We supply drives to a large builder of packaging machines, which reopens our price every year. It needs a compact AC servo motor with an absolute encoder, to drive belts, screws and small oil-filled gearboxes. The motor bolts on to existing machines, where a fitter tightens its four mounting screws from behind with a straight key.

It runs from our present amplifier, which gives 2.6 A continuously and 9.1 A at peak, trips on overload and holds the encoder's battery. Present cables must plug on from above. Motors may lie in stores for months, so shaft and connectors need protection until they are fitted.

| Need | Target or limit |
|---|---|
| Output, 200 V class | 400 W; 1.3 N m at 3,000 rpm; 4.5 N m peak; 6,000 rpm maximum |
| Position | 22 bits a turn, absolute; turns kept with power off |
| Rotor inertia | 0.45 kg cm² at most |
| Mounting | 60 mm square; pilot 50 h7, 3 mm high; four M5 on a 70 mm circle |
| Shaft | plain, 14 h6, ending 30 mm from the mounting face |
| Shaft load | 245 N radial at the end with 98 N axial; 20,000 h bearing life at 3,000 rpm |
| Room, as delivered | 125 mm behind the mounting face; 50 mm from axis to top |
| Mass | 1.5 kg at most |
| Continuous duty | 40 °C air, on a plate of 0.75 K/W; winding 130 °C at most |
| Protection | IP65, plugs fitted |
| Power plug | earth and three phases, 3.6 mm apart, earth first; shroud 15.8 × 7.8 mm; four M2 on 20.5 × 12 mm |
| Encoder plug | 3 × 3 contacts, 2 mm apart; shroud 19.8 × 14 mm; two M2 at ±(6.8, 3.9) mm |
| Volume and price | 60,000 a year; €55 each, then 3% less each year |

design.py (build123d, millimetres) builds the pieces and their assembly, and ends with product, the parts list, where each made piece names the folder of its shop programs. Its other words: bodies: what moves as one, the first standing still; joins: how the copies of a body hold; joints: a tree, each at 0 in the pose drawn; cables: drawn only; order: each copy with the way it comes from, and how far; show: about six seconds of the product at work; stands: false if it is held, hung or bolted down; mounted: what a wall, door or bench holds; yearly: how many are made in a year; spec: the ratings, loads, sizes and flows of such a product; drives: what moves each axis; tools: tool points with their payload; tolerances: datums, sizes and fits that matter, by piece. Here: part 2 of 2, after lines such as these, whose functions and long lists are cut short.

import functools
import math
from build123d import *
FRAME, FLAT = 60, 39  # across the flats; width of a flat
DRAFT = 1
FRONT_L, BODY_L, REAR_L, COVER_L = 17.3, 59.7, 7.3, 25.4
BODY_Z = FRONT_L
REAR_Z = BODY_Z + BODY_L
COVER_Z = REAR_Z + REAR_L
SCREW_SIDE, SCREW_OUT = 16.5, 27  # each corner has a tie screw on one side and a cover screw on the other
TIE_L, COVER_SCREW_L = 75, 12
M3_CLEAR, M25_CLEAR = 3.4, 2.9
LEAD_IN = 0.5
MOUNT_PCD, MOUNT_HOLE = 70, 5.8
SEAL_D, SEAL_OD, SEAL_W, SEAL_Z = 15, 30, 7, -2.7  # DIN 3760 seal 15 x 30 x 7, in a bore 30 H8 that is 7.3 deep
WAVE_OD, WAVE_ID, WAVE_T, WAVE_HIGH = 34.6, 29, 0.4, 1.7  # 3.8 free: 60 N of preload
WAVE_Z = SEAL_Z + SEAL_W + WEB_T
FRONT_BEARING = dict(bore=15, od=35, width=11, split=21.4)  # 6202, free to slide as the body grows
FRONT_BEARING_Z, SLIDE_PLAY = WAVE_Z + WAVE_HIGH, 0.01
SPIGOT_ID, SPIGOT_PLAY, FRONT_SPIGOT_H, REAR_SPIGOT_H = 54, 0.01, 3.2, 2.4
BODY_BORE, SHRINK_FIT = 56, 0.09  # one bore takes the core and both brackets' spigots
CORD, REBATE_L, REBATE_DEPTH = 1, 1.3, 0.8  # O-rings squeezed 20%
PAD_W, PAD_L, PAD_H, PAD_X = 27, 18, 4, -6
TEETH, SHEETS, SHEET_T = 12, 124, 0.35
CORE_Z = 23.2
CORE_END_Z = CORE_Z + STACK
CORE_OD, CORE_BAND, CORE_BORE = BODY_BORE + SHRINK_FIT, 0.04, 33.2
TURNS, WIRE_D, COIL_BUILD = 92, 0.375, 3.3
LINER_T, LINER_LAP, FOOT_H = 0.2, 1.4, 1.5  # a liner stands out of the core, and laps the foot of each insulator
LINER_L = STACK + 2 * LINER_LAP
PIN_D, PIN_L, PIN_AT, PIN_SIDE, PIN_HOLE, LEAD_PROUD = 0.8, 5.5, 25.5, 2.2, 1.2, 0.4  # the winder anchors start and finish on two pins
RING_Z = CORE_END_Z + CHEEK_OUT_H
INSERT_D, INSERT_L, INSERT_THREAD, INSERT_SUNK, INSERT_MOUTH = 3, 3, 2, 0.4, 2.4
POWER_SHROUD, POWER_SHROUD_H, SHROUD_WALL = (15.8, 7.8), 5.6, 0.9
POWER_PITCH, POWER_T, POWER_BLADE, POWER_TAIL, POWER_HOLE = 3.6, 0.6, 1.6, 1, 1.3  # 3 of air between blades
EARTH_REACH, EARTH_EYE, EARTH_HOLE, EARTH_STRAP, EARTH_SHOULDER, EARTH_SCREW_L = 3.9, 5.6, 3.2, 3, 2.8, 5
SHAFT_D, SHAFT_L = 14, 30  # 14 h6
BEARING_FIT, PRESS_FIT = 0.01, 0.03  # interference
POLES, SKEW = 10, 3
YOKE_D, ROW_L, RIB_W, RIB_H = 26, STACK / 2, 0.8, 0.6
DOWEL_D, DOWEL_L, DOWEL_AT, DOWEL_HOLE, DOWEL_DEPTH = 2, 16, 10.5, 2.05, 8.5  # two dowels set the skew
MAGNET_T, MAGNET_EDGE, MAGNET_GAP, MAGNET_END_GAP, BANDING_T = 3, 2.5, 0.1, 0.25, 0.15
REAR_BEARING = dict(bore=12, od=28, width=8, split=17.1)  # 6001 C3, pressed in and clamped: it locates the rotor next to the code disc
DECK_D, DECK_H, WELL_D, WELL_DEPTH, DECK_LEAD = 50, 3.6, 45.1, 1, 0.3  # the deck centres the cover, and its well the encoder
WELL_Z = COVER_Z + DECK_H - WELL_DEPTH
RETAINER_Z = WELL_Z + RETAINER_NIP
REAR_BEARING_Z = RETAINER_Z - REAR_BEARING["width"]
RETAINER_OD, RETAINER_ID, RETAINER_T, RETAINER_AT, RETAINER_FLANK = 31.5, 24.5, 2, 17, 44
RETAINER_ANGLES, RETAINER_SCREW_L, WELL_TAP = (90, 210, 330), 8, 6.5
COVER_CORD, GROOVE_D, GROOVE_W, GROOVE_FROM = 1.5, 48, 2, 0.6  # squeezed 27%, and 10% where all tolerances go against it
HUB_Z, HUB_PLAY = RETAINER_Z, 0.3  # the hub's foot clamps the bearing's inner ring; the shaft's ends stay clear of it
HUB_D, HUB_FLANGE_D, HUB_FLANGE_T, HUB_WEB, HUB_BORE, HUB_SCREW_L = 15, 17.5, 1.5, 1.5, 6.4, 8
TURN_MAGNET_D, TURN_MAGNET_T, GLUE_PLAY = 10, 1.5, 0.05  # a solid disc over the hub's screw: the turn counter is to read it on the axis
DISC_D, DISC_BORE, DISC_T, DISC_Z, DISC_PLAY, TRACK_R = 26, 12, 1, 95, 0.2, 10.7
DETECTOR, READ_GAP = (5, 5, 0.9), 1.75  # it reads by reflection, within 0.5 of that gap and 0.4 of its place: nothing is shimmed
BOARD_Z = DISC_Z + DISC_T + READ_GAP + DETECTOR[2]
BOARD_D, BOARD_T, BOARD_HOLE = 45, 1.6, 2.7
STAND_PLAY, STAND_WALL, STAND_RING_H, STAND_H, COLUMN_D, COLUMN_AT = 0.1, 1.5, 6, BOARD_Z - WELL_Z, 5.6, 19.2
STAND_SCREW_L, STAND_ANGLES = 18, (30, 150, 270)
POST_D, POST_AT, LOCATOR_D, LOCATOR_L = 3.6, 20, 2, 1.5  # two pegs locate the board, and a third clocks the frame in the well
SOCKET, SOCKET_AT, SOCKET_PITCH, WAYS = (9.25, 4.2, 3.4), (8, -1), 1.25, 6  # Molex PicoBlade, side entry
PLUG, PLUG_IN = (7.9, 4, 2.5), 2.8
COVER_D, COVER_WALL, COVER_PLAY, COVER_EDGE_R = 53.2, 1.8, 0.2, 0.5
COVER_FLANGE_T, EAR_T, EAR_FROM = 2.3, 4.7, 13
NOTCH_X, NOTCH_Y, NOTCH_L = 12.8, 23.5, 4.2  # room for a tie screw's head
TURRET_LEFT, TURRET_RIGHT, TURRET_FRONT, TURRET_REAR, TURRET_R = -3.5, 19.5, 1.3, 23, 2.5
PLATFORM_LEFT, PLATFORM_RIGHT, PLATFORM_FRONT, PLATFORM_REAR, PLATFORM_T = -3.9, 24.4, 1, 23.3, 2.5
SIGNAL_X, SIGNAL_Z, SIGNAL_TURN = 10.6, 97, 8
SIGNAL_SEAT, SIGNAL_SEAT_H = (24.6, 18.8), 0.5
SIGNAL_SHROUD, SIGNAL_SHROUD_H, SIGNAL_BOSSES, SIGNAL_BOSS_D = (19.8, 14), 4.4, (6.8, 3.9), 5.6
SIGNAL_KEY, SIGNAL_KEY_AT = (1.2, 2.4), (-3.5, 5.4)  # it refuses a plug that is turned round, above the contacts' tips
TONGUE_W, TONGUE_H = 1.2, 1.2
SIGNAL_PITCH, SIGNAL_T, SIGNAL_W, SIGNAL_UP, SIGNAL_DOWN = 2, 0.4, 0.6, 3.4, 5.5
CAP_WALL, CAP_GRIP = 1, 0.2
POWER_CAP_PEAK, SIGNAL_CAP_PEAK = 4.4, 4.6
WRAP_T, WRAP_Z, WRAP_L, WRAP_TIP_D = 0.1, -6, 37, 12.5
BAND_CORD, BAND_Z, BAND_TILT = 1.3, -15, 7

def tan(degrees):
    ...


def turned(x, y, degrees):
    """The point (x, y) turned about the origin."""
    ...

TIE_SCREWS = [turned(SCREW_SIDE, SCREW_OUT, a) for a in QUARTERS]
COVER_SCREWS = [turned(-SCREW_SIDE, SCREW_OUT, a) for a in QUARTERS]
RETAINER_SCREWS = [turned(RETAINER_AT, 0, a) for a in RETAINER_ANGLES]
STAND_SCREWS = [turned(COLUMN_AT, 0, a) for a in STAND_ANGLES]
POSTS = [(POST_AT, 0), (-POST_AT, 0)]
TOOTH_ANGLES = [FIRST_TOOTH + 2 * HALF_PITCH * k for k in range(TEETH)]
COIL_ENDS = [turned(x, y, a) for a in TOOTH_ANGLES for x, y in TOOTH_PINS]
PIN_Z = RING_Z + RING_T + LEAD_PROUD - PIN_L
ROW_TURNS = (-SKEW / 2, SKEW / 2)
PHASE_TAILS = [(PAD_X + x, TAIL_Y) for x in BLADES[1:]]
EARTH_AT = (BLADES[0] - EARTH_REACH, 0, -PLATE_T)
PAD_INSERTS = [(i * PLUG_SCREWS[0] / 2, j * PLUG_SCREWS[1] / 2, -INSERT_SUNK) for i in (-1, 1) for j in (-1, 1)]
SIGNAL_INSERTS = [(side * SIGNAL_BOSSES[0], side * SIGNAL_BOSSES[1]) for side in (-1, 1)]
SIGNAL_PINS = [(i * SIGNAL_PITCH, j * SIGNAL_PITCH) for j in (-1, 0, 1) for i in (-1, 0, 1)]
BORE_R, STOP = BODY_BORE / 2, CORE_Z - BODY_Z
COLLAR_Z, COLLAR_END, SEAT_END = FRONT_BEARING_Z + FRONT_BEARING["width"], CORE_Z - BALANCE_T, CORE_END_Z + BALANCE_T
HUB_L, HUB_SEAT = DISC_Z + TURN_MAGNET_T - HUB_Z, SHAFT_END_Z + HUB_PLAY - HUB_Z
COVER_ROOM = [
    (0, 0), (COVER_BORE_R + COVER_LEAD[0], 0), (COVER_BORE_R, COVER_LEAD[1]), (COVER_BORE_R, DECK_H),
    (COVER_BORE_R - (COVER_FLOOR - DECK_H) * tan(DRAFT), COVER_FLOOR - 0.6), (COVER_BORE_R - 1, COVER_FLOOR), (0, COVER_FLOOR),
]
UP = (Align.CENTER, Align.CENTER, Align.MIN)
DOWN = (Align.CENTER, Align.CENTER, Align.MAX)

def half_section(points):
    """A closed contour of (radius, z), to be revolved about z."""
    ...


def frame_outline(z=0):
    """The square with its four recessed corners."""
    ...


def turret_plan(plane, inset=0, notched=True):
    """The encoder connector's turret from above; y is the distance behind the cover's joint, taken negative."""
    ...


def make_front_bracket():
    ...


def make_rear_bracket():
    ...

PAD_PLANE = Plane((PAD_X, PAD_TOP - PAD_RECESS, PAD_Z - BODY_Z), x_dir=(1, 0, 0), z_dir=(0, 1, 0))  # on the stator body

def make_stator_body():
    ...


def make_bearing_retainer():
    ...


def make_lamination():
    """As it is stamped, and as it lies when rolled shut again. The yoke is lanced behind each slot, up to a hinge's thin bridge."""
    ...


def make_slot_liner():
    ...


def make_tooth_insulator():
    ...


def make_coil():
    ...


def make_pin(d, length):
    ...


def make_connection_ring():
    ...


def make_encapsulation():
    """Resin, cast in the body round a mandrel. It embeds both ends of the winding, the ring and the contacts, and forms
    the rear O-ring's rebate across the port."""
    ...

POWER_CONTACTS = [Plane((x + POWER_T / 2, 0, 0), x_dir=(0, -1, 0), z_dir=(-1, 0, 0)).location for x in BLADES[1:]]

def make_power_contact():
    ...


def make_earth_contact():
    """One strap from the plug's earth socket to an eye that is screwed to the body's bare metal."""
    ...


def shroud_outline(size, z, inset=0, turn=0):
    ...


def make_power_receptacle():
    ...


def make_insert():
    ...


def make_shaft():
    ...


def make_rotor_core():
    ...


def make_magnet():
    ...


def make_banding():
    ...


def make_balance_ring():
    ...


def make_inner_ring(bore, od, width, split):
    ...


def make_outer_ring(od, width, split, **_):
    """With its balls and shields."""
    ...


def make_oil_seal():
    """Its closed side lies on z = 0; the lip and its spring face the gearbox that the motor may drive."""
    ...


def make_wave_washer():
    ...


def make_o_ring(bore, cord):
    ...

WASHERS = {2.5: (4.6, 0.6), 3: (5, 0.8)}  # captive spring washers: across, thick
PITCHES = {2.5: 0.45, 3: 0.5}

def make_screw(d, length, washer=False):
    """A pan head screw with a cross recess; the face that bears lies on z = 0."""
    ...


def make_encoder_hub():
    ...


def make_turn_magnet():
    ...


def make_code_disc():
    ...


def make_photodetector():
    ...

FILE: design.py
def make_encoder_frame():
    """A ring that the well centres, with three columns and two posts; between them the reading gap lies open to view."""
    with BuildPart() as stand:
        with BuildSketch():
            Circle((WELL_D - STAND_PLAY) / 2)
        extrude(amount=STAND_RING_H, taper=DRAFT)
        with BuildSketch(Plane.XY.offset(STAND_RING_H)):
            Circle((WELL_D - STAND_PLAY) / 2 - STAND_WALL)
        extrude(amount=-STAND_RING_H, taper=DRAFT, mode=Mode.SUBTRACT)
        with BuildSketch():
            with Locations(*STAND_SCREWS):
                Circle(COLUMN_D / 2)
            with Locations(*POSTS):
                Circle(POST_D / 2)
        extrude(amount=STAND_H, taper=DRAFT)
        with BuildSketch(Plane.XY.offset(STAND_H)):
            with Locations(*STAND_SCREWS):
                Circle(M25_CLEAR / 2)
        extrude(amount=-STAND_H, taper=DRAFT * 0.6, mode=Mode.SUBTRACT)
        with Locations(*[(x, y, STAND_H) for x, y in POSTS], (*POSTS[0], -LOCATOR_L)):
            Cylinder(LOCATOR_D / 2, LOCATOR_L, align=UP)
        levels = stand.edges().filter_by(GeomType.CIRCLE).group_by(Axis.Z)
        chamfer(levels[0] + levels[-1], DECK_LEAD)
    return stand.part


def make_encoder_board():
    with BuildPart() as board:
        Cylinder(BOARD_D / 2, BOARD_T, align=UP)
        with Locations(*STAND_SCREWS):
            Hole(BOARD_HOLE / 2)
        with Locations(*POSTS):
            Hole((LOCATOR_D + STAND_PLAY) / 2)
    return board.part


def make_socket():
    """Its mouth opens toward -y."""
    with BuildPart() as socket:
        Box(*SOCKET, align=UP)
        with Locations((0, PLUG_IN - SOCKET[1] / 2, (SOCKET[2] - PLUG[2]) / 2)):
            add(make_plug(grip=0), mode=Mode.SUBTRACT)
    return socket.part


def make_plug(grip=PRESS_FIT):
    with BuildPart() as plug:
        Box(PLUG[0] + grip, *PLUG[1:], align=(Align.CENTER, Align.MAX, Align.MIN))
        chamfer(plug.edges().filter_by(Axis.Y).group_by(Axis.Z)[-1], 0.7)  # keyed by its upper corners
    return plug.part


TURRET_PLANE = Plane((0, FRAME / 2, 0), x_dir=(1, 0, 0), z_dir=(0, 1, 0))  # on the encoder cover


def cover_window():
    """The turret's inside, which a slide forms."""
    with BuildPart() as window:
        extrude(turret_plan(TURRET_PLANE, COVER_WALL), amount=-FRAME / 3, taper=DRAFT)
    return window.part


@functools.cache
def make_encoder_cover():
    with BuildPart() as cover:
        with BuildSketch():
            Circle(COVER_D / 2)
        extrude(amount=COVER_L, taper=DRAFT)
        fillet(cover.edges().group_by(Axis.Z)[-1], COVER_EDGE_R)
        with BuildSketch():
            add(frame_outline())
            with PolarLocations(0, 4):
                with Locations((NOTCH_X, NOTCH_Y)):
                    Rectangle(FLAT / 2, FLAT / 2, align=(Align.MIN, Align.MIN), mode=Mode.SUBTRACT)
        extrude(amount=COVER_FLANGE_T)
        with BuildSketch(Plane.XY.offset(COVER_FLANGE_T)):
            with PolarLocations(0, 4):
                with Locations((-EAR_FROM, FLAT / 2 + 1)):
                    Rectangle(2 * (SCREW_SIDE - EAR_FROM) + 0.2, FLAT / 2, align=(Align.MAX, Align.MIN))
            add(frame_outline(), mode=Mode.INTERSECT)
        extrude(amount=EAR_T - COVER_FLANGE_T)
        extrude(turret_plan(TURRET_PLANE, notched=False), amount=-FRAME / 3)
        with Locations((NOTCH_X, NOTCH_Y, 0)):
            Box(FLAT / 2, FLAT / 2, NOTCH_L, align=(Align.MIN, Align.MIN, Align.MIN), mode=Mode.SUBTRACT)
        revolve(half_section(COVER_ROOM), mode=Mode.SUBTRACT)
        add(cover_window(), mode=Mode.SUBTRACT)
        with Locations(*COVER_SCREWS):
            Hole(M3_CLEAR / 2)
    return cover.part


SIGNAL_PLACE = Location((SIGNAL_X, COVER_Z - SIGNAL_Z, SIGNAL_SEAT_H), (0, 0, -SIGNAL_TURN))  # on the encoder receptacle
SIGNAL_CONTACTS = [Plane((x, y + SIGNAL_T / 2, 0), x_dir=(1, 0, 0), z_dir=(0, -1, 0)).location for x, y in SIGNAL_PINS]
SIGNAL_CONTACT_R = 0.2
BARB_W, BARB_L, BARB_AT = 1.1, 1, -1.5  # it anchors the contact in the plastic
SIGNAL_HALF = [(SIGNAL_W / 2, -SIGNAL_DOWN), (SIGNAL_W / 2, BARB_AT - BARB_L / 2), (BARB_W / 2, BARB_AT), (SIGNAL_W / 2, BARB_AT + BARB_L / 2), (SIGNAL_W / 2, SIGNAL_UP)]
SIGNAL_CONTACT = [*SIGNAL_HALF, *[(-x, y) for x, y in SIGNAL_HALF[::-1]]]


@functools.cache
def make_encoder_contact():
    with BuildPart() as contact:
        with BuildSketch() as flat:
            Polygon(*SIGNAL_CONTACT, align=None)
            fillet(flat.vertices(), SIGNAL_CONTACT_R)
        extrude(amount=SIGNAL_T)
    return contact.part


@functools.cache
def encoder_receptacle_blank():
    """The lid of the cover's turret; its platform lies under z = 0."""
    knee = SIGNAL_Z - COVER_Z - SIGNAL_SEAT[1] / 4
    slant = (PLATFORM_REAR - knee) * tan(SIGNAL_TURN)
    corners = {
        (PLATFORM_LEFT, -PLATFORM_FRONT): 1, (PLATFORM_LEFT, -PLATFORM_REAR): TURRET_R, (PLATFORM_RIGHT - slant, -PLATFORM_REAR): 0.8,
        (PLATFORM_RIGHT, -knee): 5, (PLATFORM_RIGHT, -PLATFORM_FRONT): 3.5,
    }
    with BuildPart() as shroud:
        with BuildSketch(Plane.XY.offset(-SIGNAL_SEAT_H)):
            RectangleRounded(*SIGNAL_SEAT, 3.5)
        extrude(amount=SIGNAL_SEAT_H)
        with BuildSketch():
            RectangleRounded(SIGNAL_SEAT[0] - 1.6, SIGNAL_SEAT[1] - 1.6, 2.7)
            RectangleRounded(SIGNAL_SEAT[0] - 3.2, SIGNAL_SEAT[1] - 3.2, 1.9, mode=Mode.SUBTRACT)
        extrude(amount=-0.3, mode=Mode.SUBTRACT)  # groove for the lip of the plug's gasket
        extrude(shroud_outline(SIGNAL_SHROUD, 0), amount=SIGNAL_SHROUD_H, taper=DRAFT / 2 + 0.1)
        extrude(shroud_outline(SIGNAL_SHROUD, SIGNAL_SHROUD_H, SHROUD_WALL), amount=-SIGNAL_SHROUD_H, taper=DRAFT, mode=Mode.SUBTRACT)
        with BuildSketch():
            with Locations(*SIGNAL_INSERTS):
                Circle(SIGNAL_BOSS_D / 2)
        extrude(amount=SIGNAL_SHROUD_H, taper=DRAFT)
        with BuildSketch():
            with Locations(SIGNAL_KEY_AT):
                Rectangle(*SIGNAL_KEY)
        extrude(amount=SIGNAL_SHROUD_H, taper=DRAFT)
    with BuildPart() as receptacle:
        with BuildSketch() as platform:
            Polygon(*corners, align=None)
            for corner, radius in corners.items():
                fillet(platform.vertices().sort_by_distance(corner)[0], radius)
        extrude(amount=-PLATFORM_T)
        extrude(turret_plan(Plane.XY.offset(-PLATFORM_T)), amount=PLATFORM_T - PAD_H)
        extrude(turret_plan(Plane.XY.offset(-PAD_H), COVER_WALL + COVER_PLAY), amount=-TONGUE_H)
        extrude(turret_plan(Plane.XY.offset(-PLATFORM_T), COVER_WALL + COVER_PLAY + TONGUE_W), amount=-PAD_H, mode=Mode.SUBTRACT)
        with Locations(SIGNAL_PLACE):
            add(shroud.part)
    return receptacle.part


def make_encoder_receptacle():
    with BuildPart() as receptacle:
        add(encoder_receptacle_blank())
        with Locations(SIGNAL_PLACE):
            with Locations(*SIGNAL_CONTACTS):
                add(make_encoder_contact(), mode=Mode.SUBTRACT)
            with Locations(*[(x, y, SIGNAL_SHROUD_H) for x, y in SIGNAL_INSERTS]):
                Cylinder(INSERT_D / 2, INSERT_L, align=DOWN, mode=Mode.SUBTRACT)
    return receptacle.part


# Shipping caps and shaft wrap

CAP_ROOF = [(0, 1), (0.12, 0.985), (0.24, 0.93), (0.34, 0.82), (0.46, 0.64), (0.6, 0.46), (0.76, 0.3), (0.9, 0.18), (0.98, 0.09), (1, 0.03)]  # share of the peak's height, of the cap's size


def cap_room(size, high, peak):
    with BuildPart() as room:
        extrude(shroud_outline(size, 0, CAP_GRIP), amount=high, taper=DRAFT / 2 + 0.1)
        with BuildSketch(Plane.XY.offset(high + peak - CAP_WALL)) as tip:
            RectangleRounded(CAP_WALL, CAP_WALL, CAP_WALL / 3)
        loft([shroud_outline(size, high, SHROUD_WALL).face(), tip.sketch.face()])  # the peak is hollow
    return room.part


def make_cap(size, high, peak):
    """A soft cap over a shroud, with a rounded shoulder and a hipped roof."""
    long, wide = (v + 2 * (CAP_WALL - CAP_GRIP) for v in size)
    corner, lean = 1.4 + CAP_WALL - CAP_GRIP, high * tan(DRAFT)
    with BuildPart() as cap:
        with BuildSketch():
            RectangleRounded(long, wide, corner)
        extrude(amount=high, taper=DRAFT)
        for up, share in CAP_ROOF:
            x, y = (long - 2 * lean) * share, (wide - 2 * lean) * share ** (wide / long)
            with BuildSketch(Plane.XY.offset(high + up * peak)):
                RectangleRounded(x, y, min(corner - lean, 0.45 * min(x, y)))
        loft()
        add(cap_room(size, high, peak), mode=Mode.SUBTRACT)
    return cap.part


def make_power_cap():
    return make_cap(POWER_SHROUD, POWER_SHROUD_H, POWER_CAP_PEAK)


def make_encoder_cap():
    return make_cap(SIGNAL_SHROUD, SIGNAL_SHROUD_H, SIGNAL_CAP_PEAK)


def make_shaft_wrap():
    tight = (SHAFT_D - PRESS_FIT) / 2
    inside = [(tight, 0), (tight, -SHAFT_L - WRAP_Z), (WRAP_TIP_D / 2, -WRAP_L)]
    with BuildPart() as wrap:
        revolve(half_section([*inside, *[(r + WRAP_T, z) for r, z in inside[::-1]]]))
    return wrap.part


def make_elastic_band():
    with BuildPart() as band:
        with BuildSketch(Plane.XZ):
            with Locations(*[(SHAFT_D / 2 + WRAP_T + BAND_CORD / 2, k * 0.85 * BAND_CORD) for k in (-1, 0, 1)]):
                Circle(BAND_CORD / 2)
        revolve(axis=Axis.Z)
    return band.part


# Placing. The motor lies on a flat, connectors up, with its shaft toward +y

def at(z, x=0, y=0, turn=0):
    """A place that far behind the mounting face."""
    return Location((0, 0, FRAME / 2), (90, 0, 0)) * Location((x, y, z), (0, 0, turn))


def spot(x, y, z):
    return list(at(z, x, y).position)


FLIP = Rot(180, 0, 0)
ON_PAD = at(BODY_Z) * PAD_PLANE.location
ON_TURRET = at(COVER_Z, 0, PAD_H) * TURRET_PLANE.location
ON_BOARD = at(BOARD_Z + BOARD_T, *SOCKET_AT)

if __name__ == "__main__":
    lamination, liner, insulator, coil = make_lamination(), make_slot_liner(), make_tooth_insulator(), make_coil()
    core, magnet, balance, insert = make_rotor_core(), make_magnet(), make_balance_ring(), make_insert()
    terminal, dowel, joint_ring = make_pin(PIN_D, PIN_L), make_pin(DOWEL_D, DOWEL_L), make_o_ring(BODY_BORE, CORD)
    tie_screw, cover_screw = make_screw(3, TIE_L, washer=True), make_screw(3, COVER_SCREW_L, washer=True)
    retainer_screw, stand_screw = make_screw(2.5, RETAINER_SCREW_L), make_screw(2.5, STAND_SCREW_L, washer=True)
    assembly = Compound(children=[
        at(0) * make_front_bracket(),  # Front bracket-1
        at(BODY_Z) * make_stator_body(),  # Stator body-1
        at(REAR_Z) * make_rear_bracket(),  # Rear bracket-1
        at(COVER_Z) * make_encoder_cover(),  # Encoder cover-1
        *[at(COVER_Z, x, y) * tie_screw for x, y in TIE_SCREWS],  # Tie screw
        *[at(COVER_Z + EAR_T, x, y) * cover_screw for x, y in COVER_SCREWS],  # Cover screw
        *[at(z) * joint_ring for z in (BODY_Z + REBATE_L / 2, REAR_Z - REBATE_L / 2)],  # Joint O-ring
        at(COVER_Z + GROOVE_FROM + GROOVE_W / 2) * make_o_ring(GROOVE_D, COVER_CORD),  # Cover O-ring-1
        at(SEAL_Z + SEAL_W) * FLIP * make_oil_seal(),  # Oil seal-1
        *[at(CORE_Z + k * SHEET_T) * lamination for k in range(SHEETS)],  # Lamination
        *[at(CORE_Z - LINER_LAP, turn=a) * liner for a in TOOTH_ANGLES],  # Slot liner
        *[at(CORE_END_Z + LINER_LAP, turn=a) * FLIP * liner for a in TOOTH_ANGLES],  # Slot liner
        *[at(CORE_Z, turn=a) * FLIP * insulator for a in TOOTH_ANGLES],  # Tooth insulator
        *[at(CORE_END_Z, turn=a) * insulator for a in TOOTH_ANGLES],  # Tooth insulator
        *[at(PIN_Z, x, y) * terminal for x, y in COIL_ENDS],  # Terminal pin
        *[at(CORE_Z, turn=a) * coil for a in TOOTH_ANGLES],  # Coil
        at(RING_Z) * make_connection_ring(),  # Connection ring-1
        at(BODY_Z) * make_encapsulation(),  # Encapsulation-1
        ON_PAD * Pos(EARTH_AT) * make_earth_contact(),  # Earth contact-1
        ON_PAD * Pos(EARTH_AT) * Pos(0, 0, POWER_T) * make_screw(3, EARTH_SCREW_L),  # Earth screw-1
        ON_PAD * make_power_receptacle(),  # Power receptacle-1
        *[ON_PAD * place * make_power_contact() for place in POWER_CONTACTS],  # Power contact
        *[ON_PAD * Pos(place) * insert for place in PAD_INSERTS],  # Threaded insert
        ON_PAD * make_power_cap(),  # Power cap-1
        at(0) * make_shaft(),  # Shaft-1
        at(CORE_Z, turn=ROW_TURNS[0]) * core,  # Rotor core-1
        at(CORE_END_Z, turn=ROW_TURNS[1]) * FLIP * core,  # Rotor core-2
        *[at(CORE_Z + ROW_L - DOWEL_DEPTH, side * DOWEL_AT) * dowel for side in (-1, 1)],  # Skew dowel
        *[at(CORE_Z + row * ROW_L + MAGNET_END_GAP, turn=ROW_TURNS[row] + k * 360 / POLES) * magnet for row in (0, 1) for k in range(POLES)],  # Magnet
        at(CORE_Z) * make_banding(),  # Magnet banding-1
        *[at(z) * balance for z in (COLLAR_END, CORE_END_Z)],  # Balance ring
        at(WAVE_Z) * make_wave_washer(),  # Wave washer-1
        at(FRONT_BEARING_Z) * make_inner_ring(**FRONT_BEARING),  # Front bearing inner ring-1
        at(FRONT_BEARING_Z) * make_outer_ring(**FRONT_BEARING),  # Front bearing outer ring-1
        at(REAR_BEARING_Z) * make_inner_ring(**REAR_BEARING),  # Rear bearing inner ring-1
        at(REAR_BEARING_Z) * make_outer_ring(**REAR_BEARING),  # Rear bearing outer ring-1
        at(RETAINER_Z) * make_bearing_retainer(),  # Bearing retainer-1
        *[at(RETAINER_Z + RETAINER_T, x, y) * retainer_screw for x, y in RETAINER_SCREWS],  # Retainer screw
        at(HUB_Z) * make_encoder_hub(),  # Encoder hub-1
        at(HUB_Z + HUB_SEAT + HUB_WEB) * make_screw(3, HUB_SCREW_L),  # Hub screw-1
        at(HUB_Z + HUB_L - TURN_MAGNET_T) * make_turn_magnet(),  # Turn magnet-1
        at(DISC_Z) * make_code_disc(),  # Code disc-1
        at(WELL_Z) * make_encoder_frame(),  # Encoder frame-1
        at(BOARD_Z - DETECTOR[2], 0, TRACK_R) * make_photodetector(),  # Photodetector-1
        at(BOARD_Z) * make_encoder_board(),  # Encoder board-1
        *[at(BOARD_Z + BOARD_T, x, y) * stand_screw for x, y in STAND_SCREWS],  # Encoder screw
        ON_BOARD * make_socket(),  # Board socket-1
        ON_BOARD * Pos(0, PLUG_IN - SOCKET[1] / 2, (SOCKET[2] - PLUG[2]) / 2) * make_plug(),  # Harness plug-1
        ON_TURRET * make_encoder_receptacle(),  # Encoder receptacle-1
        *[ON_TURRET * SIGNAL_PLACE * place * make_encoder_contact() for place in SIGNAL_CONTACTS],  # Encoder contact
        *[ON_TURRET * SIGNAL_PLACE * Pos(x, y, SIGNAL_SHROUD_H) * insert for x, y in SIGNAL_INSERTS],  # Threaded insert
        ON_TURRET * SIGNAL_PLACE * make_encoder_cap(),  # Encoder cap-1
        at(WRAP_Z) * make_shaft_wrap(),  # Shaft wrap-1
        at(BAND_Z) * Rot(0, BAND_TILT, 0) * make_elastic_band(),  # Elastic band-1
    ])

AHEAD, BEHIND, ABOVE = [0, 1, 0], [0, -1, 0], [0, 0, 1]


def outward(degrees):
    x, y = turned(1, 0, degrees)
    return [x, 0, y]


def copies(name, last, first=1):
    return [f"{name}-{k}" for k in range(first, last + 1)]


def put(names, way=None, travel=None, **more):
    return {"put": [names] if isinstance(names, str) else names, **({"from": way, "travel": travel} if way else {}), **more}


def made(folder, material, finish, **more):
    return {"folder": folder, "material": material, "finish": finish, **more}


def bought(name, material, finish, grams, **more):
    return {"bought": name, "material": material, "finish": finish, "grams": grams, **more}


def thread(d, pitch, start, end, male=False):
    return {"male": male, "d": d, "pitch": pitch, "from": list(start), "to": list(end)}


def sems(d, length, grams):
    threads = [thread(d, PITCHES[d], (0, 0, min(0, 20 - length)), (0, 0, WASHERS[d][1] - length), male=True)]
    return bought(f"pan head screw M{d} x {length}, cross recess, with captive spring washer", "steel", "zinc steel", grams, threads=threads)


def contact_tail(pin):
    return (ON_TURRET * SIGNAL_PLACE * Pos(*pin, -SIGNAL_DOWN)).position


def harness_wire(way, colour):
    """From the plug, round a loop that lets the cover be lifted, to its contact in the receptacle."""
    x, y, z = SOCKET_AT[0] + (way - (WAYS - 1) / 2) * SOCKET_PITCH, SOCKET_AT[1] + PLUG_IN - SOCKET[1] / 2 - PLUG[1], BOARD_Z + BOARD_T + SOCKET[2] / 2
    pivot, high = SOCKET_AT[0] - 7, z + 1.5
    loop = x - pivot
    tail = contact_tail(sorted(SIGNAL_PINS[:WAYS], reverse=True)[way])
    return {"d": 0.7, "finish": f"{colour} plastic", "through": [
        ["stator", spot(x, y, z), [0, 0, -1]],
        ["stator", spot(pivot, y - loop, high), [-1, 0, 0]],
        ["stator", spot(pivot - loop, y, high), [0, 0, 1]],
        ["stator", spot(2 - 0.9 * (loop - 7), 9 + 0.9 * (loop - 7), high), [1, 0, 1]],
        ["stator", spot(tail.X, 20, z), [0, 0.3, 1]],
        ["stator", list(tail), [0, 0, 1]],
    ]}


LAMINATIONS, LINERS, COILS = copies("Lamination", SHEETS), copies("Slot liner", 2 * TEETH), copies("Coil", TEETH)
FRONT_INSULATORS, REAR_INSULATORS = copies("Tooth insulator", TEETH), copies("Tooth insulator", 2 * TEETH, TEETH + 1)
TERMINALS = copies("Terminal pin", len(COIL_ENDS))
MAGNET_ROWS = [copies("Magnet", POLES), copies("Magnet", 2 * POLES, POLES + 1)]
POWER_BLADES, SIGNAL_BLADES = copies("Power contact", len(PHASE_TAILS)), copies("Encoder contact", len(SIGNAL_PINS))
PAD_NUTS, SIGNAL_NUTS = copies("Threaded insert", 4), copies("Threaded insert", 6, 5)
RETAINER_BOLTS = copies("Retainer screw", len(RETAINER_SCREWS))

product = {
    "name": "AC servo motor, 400 W, 60 mm flange",
    "yearly": 60000,
    "pieces": {
        "Front bracket": made("front_bracket", "aluminium A380", "cast aluminium"),
        "Stator body": made("stator_body", "aluminium 6063-T6", "#161618 paint"),
        "Rear bracket": made("rear_bracket", "aluminium A380", "#202022 paint"),
        "Encoder cover": made("encoder_cover", "PBT-GF30 V0", "#1c1c1e plastic"),
        "Lamination": made("lamination", "electrical steel M270-35A", "steel"),
        "Slot liner": made("slot_liner", "PET", "white plastic", flexible=True),
        "Tooth insulator": made("tooth_insulator", "PBT-GF30 V0", "#e4dcc4 plastic"),
        "Connection ring": made("connection_ring", "FR4", "green"),
        "Power receptacle": made("power_receptacle", "PBT-GF30 V0", "#1c1c1e plastic"),
        "Power contact": made("power_contact", "brass C260", "tin"),
        "Earth contact": made("earth_contact", "brass C260", "tin"),
        "Power cap": made("power_cap", "TPE", "#08090c plastic"),
        "Shaft": made("shaft", "steel C45", "ground steel"),
        "Rotor core": made("rotor_core", "sintered steel", "steel"),
        "Balance ring": made("balance_ring", "sintered stainless steel", "stainless steel"),
        "Bearing retainer": made("bearing_retainer", "steel DC01", "zinc steel"),
        "Encoder hub": made("encoder_hub", "aluminium 6061-T6", "aluminium"),
        "Encoder frame": made("encoder_frame", "PPS-GF40", "#3a3026 plastic"),
        "Encoder board": made("encoder_board", "FR4", "green"),
        "Encoder receptacle": made("encoder_receptacle", "PBT-GF30 V0", "#1c1c1e plastic"),
        "Encoder contact": made("encoder_contact", "phosphor bronze", "gold"),
        "Encoder cap": made("encoder_cap", "TPE", "#08090c plastic"),
        "Coil": bought(f"enamelled copper wire {WIRE_D} mm, grade 2, class 155, {TURNS} turns", "copper", "copper", 10.6),
        "Terminal pin": bought(f"bobbin terminal pin {PIN_D} x {PIN_L}, knurled foot, tinned brass", "brass", "tin", 0.02),
        "Encapsulation": bought("epoxy casting resin, mineral filled, 0.8 W/m K, class 155", "epoxy", "#161618 plastic", 20),
        "Magnet": bought("sintered NdFeB arc magnet N48SH, nickel plated", "neodymium magnet", "nickel", 3.6),  # north and south face outward in turn
        "Magnet banding": bought(f"glass fibre banding tape {BANDING_T} mm, resin impregnated", "glass fibre", "clear", 1.2),
        "Skew dowel": {"bought": f"ISO2338 {DOWEL_D}x{DOWEL_L}"},
        "Threaded insert": {"bought": f"INSERT M{INSERT_THREAD}x{INSERT_L}"},
        "Front bearing inner ring": {"bought": "BEARING 6202"},
        "Front bearing outer ring": {"bought": "BEARING 6202"},
        "Rear bearing inner ring": {"bought": "BEARING 6001"},
        "Rear bearing outer ring": {"bought": "BEARING 6001"},
        "Wave washer": bought(f"wave spring washer for bearing 6202, {WAVE_OD} x {WAVE_ID} x {WAVE_T}, 60 N", "spring steel", "bright steel", 0.9, flexible=True),
        "Oil seal": bought("rotary shaft seal 15 x 30 x 7, type A, fkm", "rubber FKM", "black rubber", 8.2),
        "Joint O-ring": {"bought": f"ORING {BODY_BORE}x{CORD}", "material": "rubber FKM"},
        "Cover O-ring": {"bought": f"ORING {GROOVE_D}x{COVER_CORD}", "material": "rubber FKM"},
        "Tie screw": sems(3, TIE_L, 3.9),
        "Cover screw": sems(3, COVER_SCREW_L, 1.1),
        "Retainer screw": {"bought": f"ISO7045 M2.5x{RETAINER_SCREW_L}"},
        "Earth screw": {"bought": f"ISO7045 M3x{EARTH_SCREW_L}"},
        "Encoder screw": sems(2.5, STAND_SCREW_L, 0.9),
        "Hub screw": {"bought": f"ISO7045 M3x{HUB_SCREW_L}"},
        "Turn magnet": bought(f"NdFeB disc magnet N35SH, {TURN_MAGNET_D} x {TURN_MAGNET_T}, magnetised across", "neodymium magnet", "nickel", 0.9),
        "Code disc": bought(f"reflective encoder code disc, chrome on glass, {DISC_D} x {DISC_BORE} x {DISC_T}, 256 lines and absolute track", "glass", "chrome", 1),
        "Photodetector": bought("reflective optical encoder chip with light source and 14-bit interpolator, 22 bits by SPI, 5 x 5, 5 V, 125 C", "epoxy", "black plastic", 0.06),
        "Board socket": bought("Molex PicoBlade socket 53261-0671, 6 ways, 1 A, 105 C", "PA46", "#e8e0c8 plastic", 0.3),
        "Harness plug": bought("Molex PicoBlade plug 51021-0600 with crimp contacts, 6 ways, 1 A, 105 C", "PA66", "white plastic", 0.2),
        "Shaft wrap": bought("rust-inhibiting polyethylene film 0.1 mm", "LDPE", "clear", 0.2, flexible=True),
        "Elastic band": bought("elastic band, three turns", "rubber NR", "#b8a018 rubber", 0.3),
    },
    "bodies": {
        "stator": ["Front bracket-1"],
        "rotor": [
            "Shaft-1", *copies("Rotor core", 2), *copies("Skew dowel", 2), *copies("Magnet", 2 * POLES), "Magnet banding-1", *copies("Balance ring", 2),
            "Front bearing inner ring-1", "Rear bearing inner ring-1", "Encoder hub-1", "Hub screw-1", "Turn magnet-1", "Code disc-1", "Shaft wrap-1", "Elastic band-1",
        ],
    },

    "joins": [
        *[[a, b, "weld"] for a, b in zip(LAMINATIONS, LAMINATIONS[1:])],  # laser seams in the grooves outside the stack
        *[[name, "Stator body-1", "press"] for name in LAMINATIONS],  # the body is warmed and shrunk on
        *[[name, sheet, "press"] for end, sheet in ((FRONT_INSULATORS, LAMINATIONS[0]), (REAR_INSULATORS, LAMINATIONS[-1])) for name in end],
        *[[coil, name, "tie"] for under in (FRONT_INSULATORS, REAR_INSULATORS, LINERS[:TEETH], LINERS[TEETH:]) for coil, name in zip(COILS, under)],
        *[[name, REAR_INSULATORS[k // 2], "press"] for k, name in enumerate(TERMINALS)],
        *[[name, COILS[k // 2], "solder"] for k, name in enumerate(TERMINALS)],
        *[[name, "Connection ring-1", "solder"] for name in TERMINALS + POWER_BLADES],
        *[["Encapsulation-1", name, "glue"] for name in ["Stator body-1", *COILS, "Connection ring-1", "Power receptacle-1", *POWER_BLADES]],
        ["Power receptacle-1", "Stator body-1", "glue"],  # a sealing adhesive, all over the pocket
        *[["Power receptacle-1", name, "overmould"] for name in PAD_NUTS],
        *[["Encoder receptacle-1", name, "overmould"] for name in SIGNAL_BLADES + SIGNAL_NUTS],
        ["Encoder receptacle-1", "Encoder cover-1", "glue"],  # a sealing adhesive, round the tongue
        *[[name, "Shaft-1", "press"] for name in [*copies("Rotor core", 2), *copies("Balance ring", 2), "Front bearing inner ring-1", "Rear bearing inner ring-1"]],
        *[[name, f"Rotor core-{row + 1}", "glue"] for row in (0, 1) for name in MAGNET_ROWS[row]],
        *[["Magnet banding-1", name, "glue"] for row in MAGNET_ROWS for name in row],  # its resin cures on the crowns
        ["Rear bearing outer ring-1", "Rear bracket-1", "press"],
        ["Oil seal-1", "Front bracket-1", "press"],
        ["Hub screw-1", "Shaft-1", "glue"],  # thread locker; the screw's grip is many times what reversing asks of the hub
        *[[name, "Rear bracket-1", "glue"] for name in RETAINER_BOLTS],  # thread locker
        *[[name, "Encoder hub-1", "glue"] for name in ("Code disc-1", "Turn magnet-1")],
        *[[name, "Encoder board-1", "solder"] for name in ("Photodetector-1", "Board socket-1")],
        ["Harness plug-1", "Board socket-1", "press"],
        ["Power cap-1", "Power receptacle-1", "press"],
        ["Encoder cap-1", "Encoder receptacle-1", "press"],
        ["Shaft wrap-1", "Shaft-1", "press"],  # a loose sheet, wrapped round and squeezed on by the band
        ["Elastic band-1", "Shaft wrap-1", "tie"],
    ],
    "joints": [{"name": "shaft", "type": "hinge", "on": "stator", "moves": "rotor", "at": spot(0, 0, 0), "axis": AHEAD}],
    "drives": [{"joint": "shaft", "by": ["Coil-1", "Magnet-1"], "rated": 1.3, "peak": 4.5, "speed": 6000 * 6, "brake": False}],
    "tools": [{"on": "Shaft-1", "at": spot(0, 0, -SHAFT_L), "payload_kg": 25}],
    # Supplies, all from the servo amplifier, which also has the fuses, the overload trip and the stop circuit:
    #   U, V, W   pulses of up to 340 V; 2.6 A rated and 9.1 A peak, 250 Hz at rated speed: power contacts, connection ring, coils in star
    #   earth     earth contact, screwed to the body, which grips the core and bears on both brackets with bare faces
    #   5 V       0.1 A, red and black wires, turn counter, and a regulator that is to give 3.3 V to controller, memory and line driver; the board still lacks all five
    #   3.6 V     20 uA from a battery, orange wire: only the turn counter, which is to follow the turn magnet while the 5 V is off
    #   RS-485    position, blue and white wires
    #   shield    green wire, through the same plug to a plated hole of the board, and by its screw to the rear bracket
    "cables": [harness_wire(way, colour) for way, colour in enumerate(("red", "black", "blue", "white", "orange", "green"))],
    "order": [
        {"group": "core", "steps": [
            put(LAMINATIONS[0]),
            *[put(name, BEHIND, 5) for name in LAMINATIONS[1:]],
            *[put(side, BEHIND, LINER_L + 2) for side in (LINERS[:TEETH], LINERS[TEETH:])],
            put(FRONT_INSULATORS, AHEAD, 10),
            put(REAR_INSULATORS, BEHIND, 10),
            put(TERMINALS, BEHIND, 10),
            put(COILS, in_place="wound"),  # in layers, with the chain opened; then the flaps are folded, and the chain is rolled shut and welded
        ]},
        {"group": "ring", "steps": [put("Connection ring-1"), put(POWER_BLADES, AHEAD, 10)]},
        {"group": "power connector", "steps": [put(PAD_NUTS), put("Power receptacle-1", ABOVE, 15)]},
        {"group": "stator", "steps": [
            put("Stator body-1"),
            put("@core", BEHIND, 65),  # the groove at the chain's joint is set toward the pad
            put("@ring", BEHIND, 15),
            put("Earth contact-1", ABOVE, 10),
            put("Earth screw-1", ABOVE, 15),
            put("@power connector", ABOVE, 15),
            put("Encapsulation-1", in_place="poured"),
        ]},
        {"group": "rotor pack", "steps": [put("Rotor core-1"), put(copies("Skew dowel", 2), BEHIND, 15), put("Rotor core-2", BEHIND, 15)]},
        {"group": "rotor", "steps": [
            put("Shaft-1"),
            put("Balance ring-1", BEHIND, 75),
            put("@rotor pack", BEHIND, 75),
            put("Balance ring-2", BEHIND, 30),
            *[put(list(pair), outward(k * 360 / POLES), 10) for k, pair in enumerate(zip(*MAGNET_ROWS))],  # after all pressing; magnetised when banded
            put("Magnet banding-1", in_place="wound"),
            put(["Front bearing inner ring-1", "Front bearing outer ring-1"], AHEAD, 50),
        ]},
        {"group": "rear end", "steps": [
            put("Rear bracket-1"),
            put(["Rear bearing inner ring-1", "Rear bearing outer ring-1"], BEHIND, 15),
            put("Bearing retainer-1", BEHIND, 10),
            put(RETAINER_BOLTS, BEHIND, 15),
            put("Joint O-ring-2", AHEAD, 10),
            put("Cover O-ring-1", BEHIND, 10),
        ]},
        {"group": "board", "steps": [put("Encoder board-1"), put("Board socket-1", BEHIND, 10), put("Photodetector-1", AHEAD, 10)]},
        {"group": "encoder connector", "steps": [put(SIGNAL_BLADES + SIGNAL_NUTS), put("Encoder receptacle-1", ABOVE, 15)]},
        {"group": "cover", "steps": [put("Encoder cover-1"), put("@encoder connector", ABOVE, 10)]},
        put("Front bracket-1"),
        put("Wave washer-1", BEHIND, 20),
        put("Joint O-ring-1", BEHIND, 10),
        put("@rotor", BEHIND, 55),
        put("@stator", BEHIND, 80),
        put("@rear end", BEHIND, 20),  # pressed by the bearing's inner ring, with the shaft's end on an anvil
        put(copies("Tie screw", 4), BEHIND, 80),
        put("Oil seal-1", AHEAD, 40),
        put("Encoder hub-1", BEHIND, 15),
        put("Hub screw-1", BEHIND, 20),
        put("Turn magnet-1", BEHIND, 10),
        put("Code disc-1", BEHIND, 10),  # its track is centred on the turning shaft before the glue is cured
        put("Encoder frame-1", BEHIND, 20),
        put("@board", BEHIND, 10),
        put(copies("Encoder screw", 3), BEHIND, 25),  # the pole offset is then measured and stored
        put("Harness plug-1", path=[[0, 0, -PLUG_IN - 0.4], [0, -10, 0]]),  # all six wires of the cover end in it
        put("@cover", BEHIND, 25),
        put(copies("Cover screw", 4), BEHIND, 35),
        put(["Power cap-1", "Encoder cap-1"], ABOVE, 10),
        put("Shaft wrap-1", in_place="wound"),
        put("Elastic band-1", in_place="wound"),  # wrap, band and caps come off before use
    ],
    "show": [
        {"move": {"shaft": 90}, "seconds": 0.7},
        {"move": {"shaft": 180}, "seconds": 0.7},
        {"move": {"shaft": -180}, "seconds": 1.4},
        {"move": {"shaft": 1080}, "seconds": 3.2, "steady": True},
    ],
    "tolerances": {  # they keep the body tight on the core when hot, and the rotor centred in it
        "Lamination": {"features": [{"at": [CORE_OD / 2, 0, SHEET_T / 2], "size": [-CORE_BAND, CORE_BAND]}]},
        "Stator body": {"features": [{"at": [BORE_R, 0, z], "size": "JS6"} for z in (FRONT_SPIGOT_H - LEAD_IN, BODY_L / 2)]},
        "Front bracket": {"features": [
            {"at": [(BODY_BORE - SPIGOT_PLAY) / 2, 0, BODY_Z + REBATE_L], "size": "h6"},
            {"at": [0, 0, FRONT_BEARING_Z], "d": FRONT_BEARING["od"] + SLIDE_PLAY, "size": "H6"},
        ]},
        "Rear bracket": {"features": [{"at": [(BODY_BORE - SPIGOT_PLAY) / 2, 0, -REBATE_L], "size": "h6"}]},
    },
    "stands": False,
    "mounted": ["Front bracket-1"],
    "spec": {
        "size": [FRAME, WRAP_L - WRAP_Z + COVER_Z + COVER_L, None],  # over the shaft's wrap
        "grams": 1330, "volts": 200, "watts": 400, "ip": 65,
        "mates": [["Front bracket-1", f"PCD {MOUNT_PCD}"]],
        "loads": [
            {"on": "Shaft-1", "newtons": 245, "way": [0, 0, -1], "at": spot(0, 0, -SHAFT_L)},
            {"on": "Shaft-1", "newtons": 98, "way": BEHIND, "at": spot(0, 0, -SHAFT_L)},
            {"joint": "shaft", "newton_metres": 4.5},
        ],
    },
}
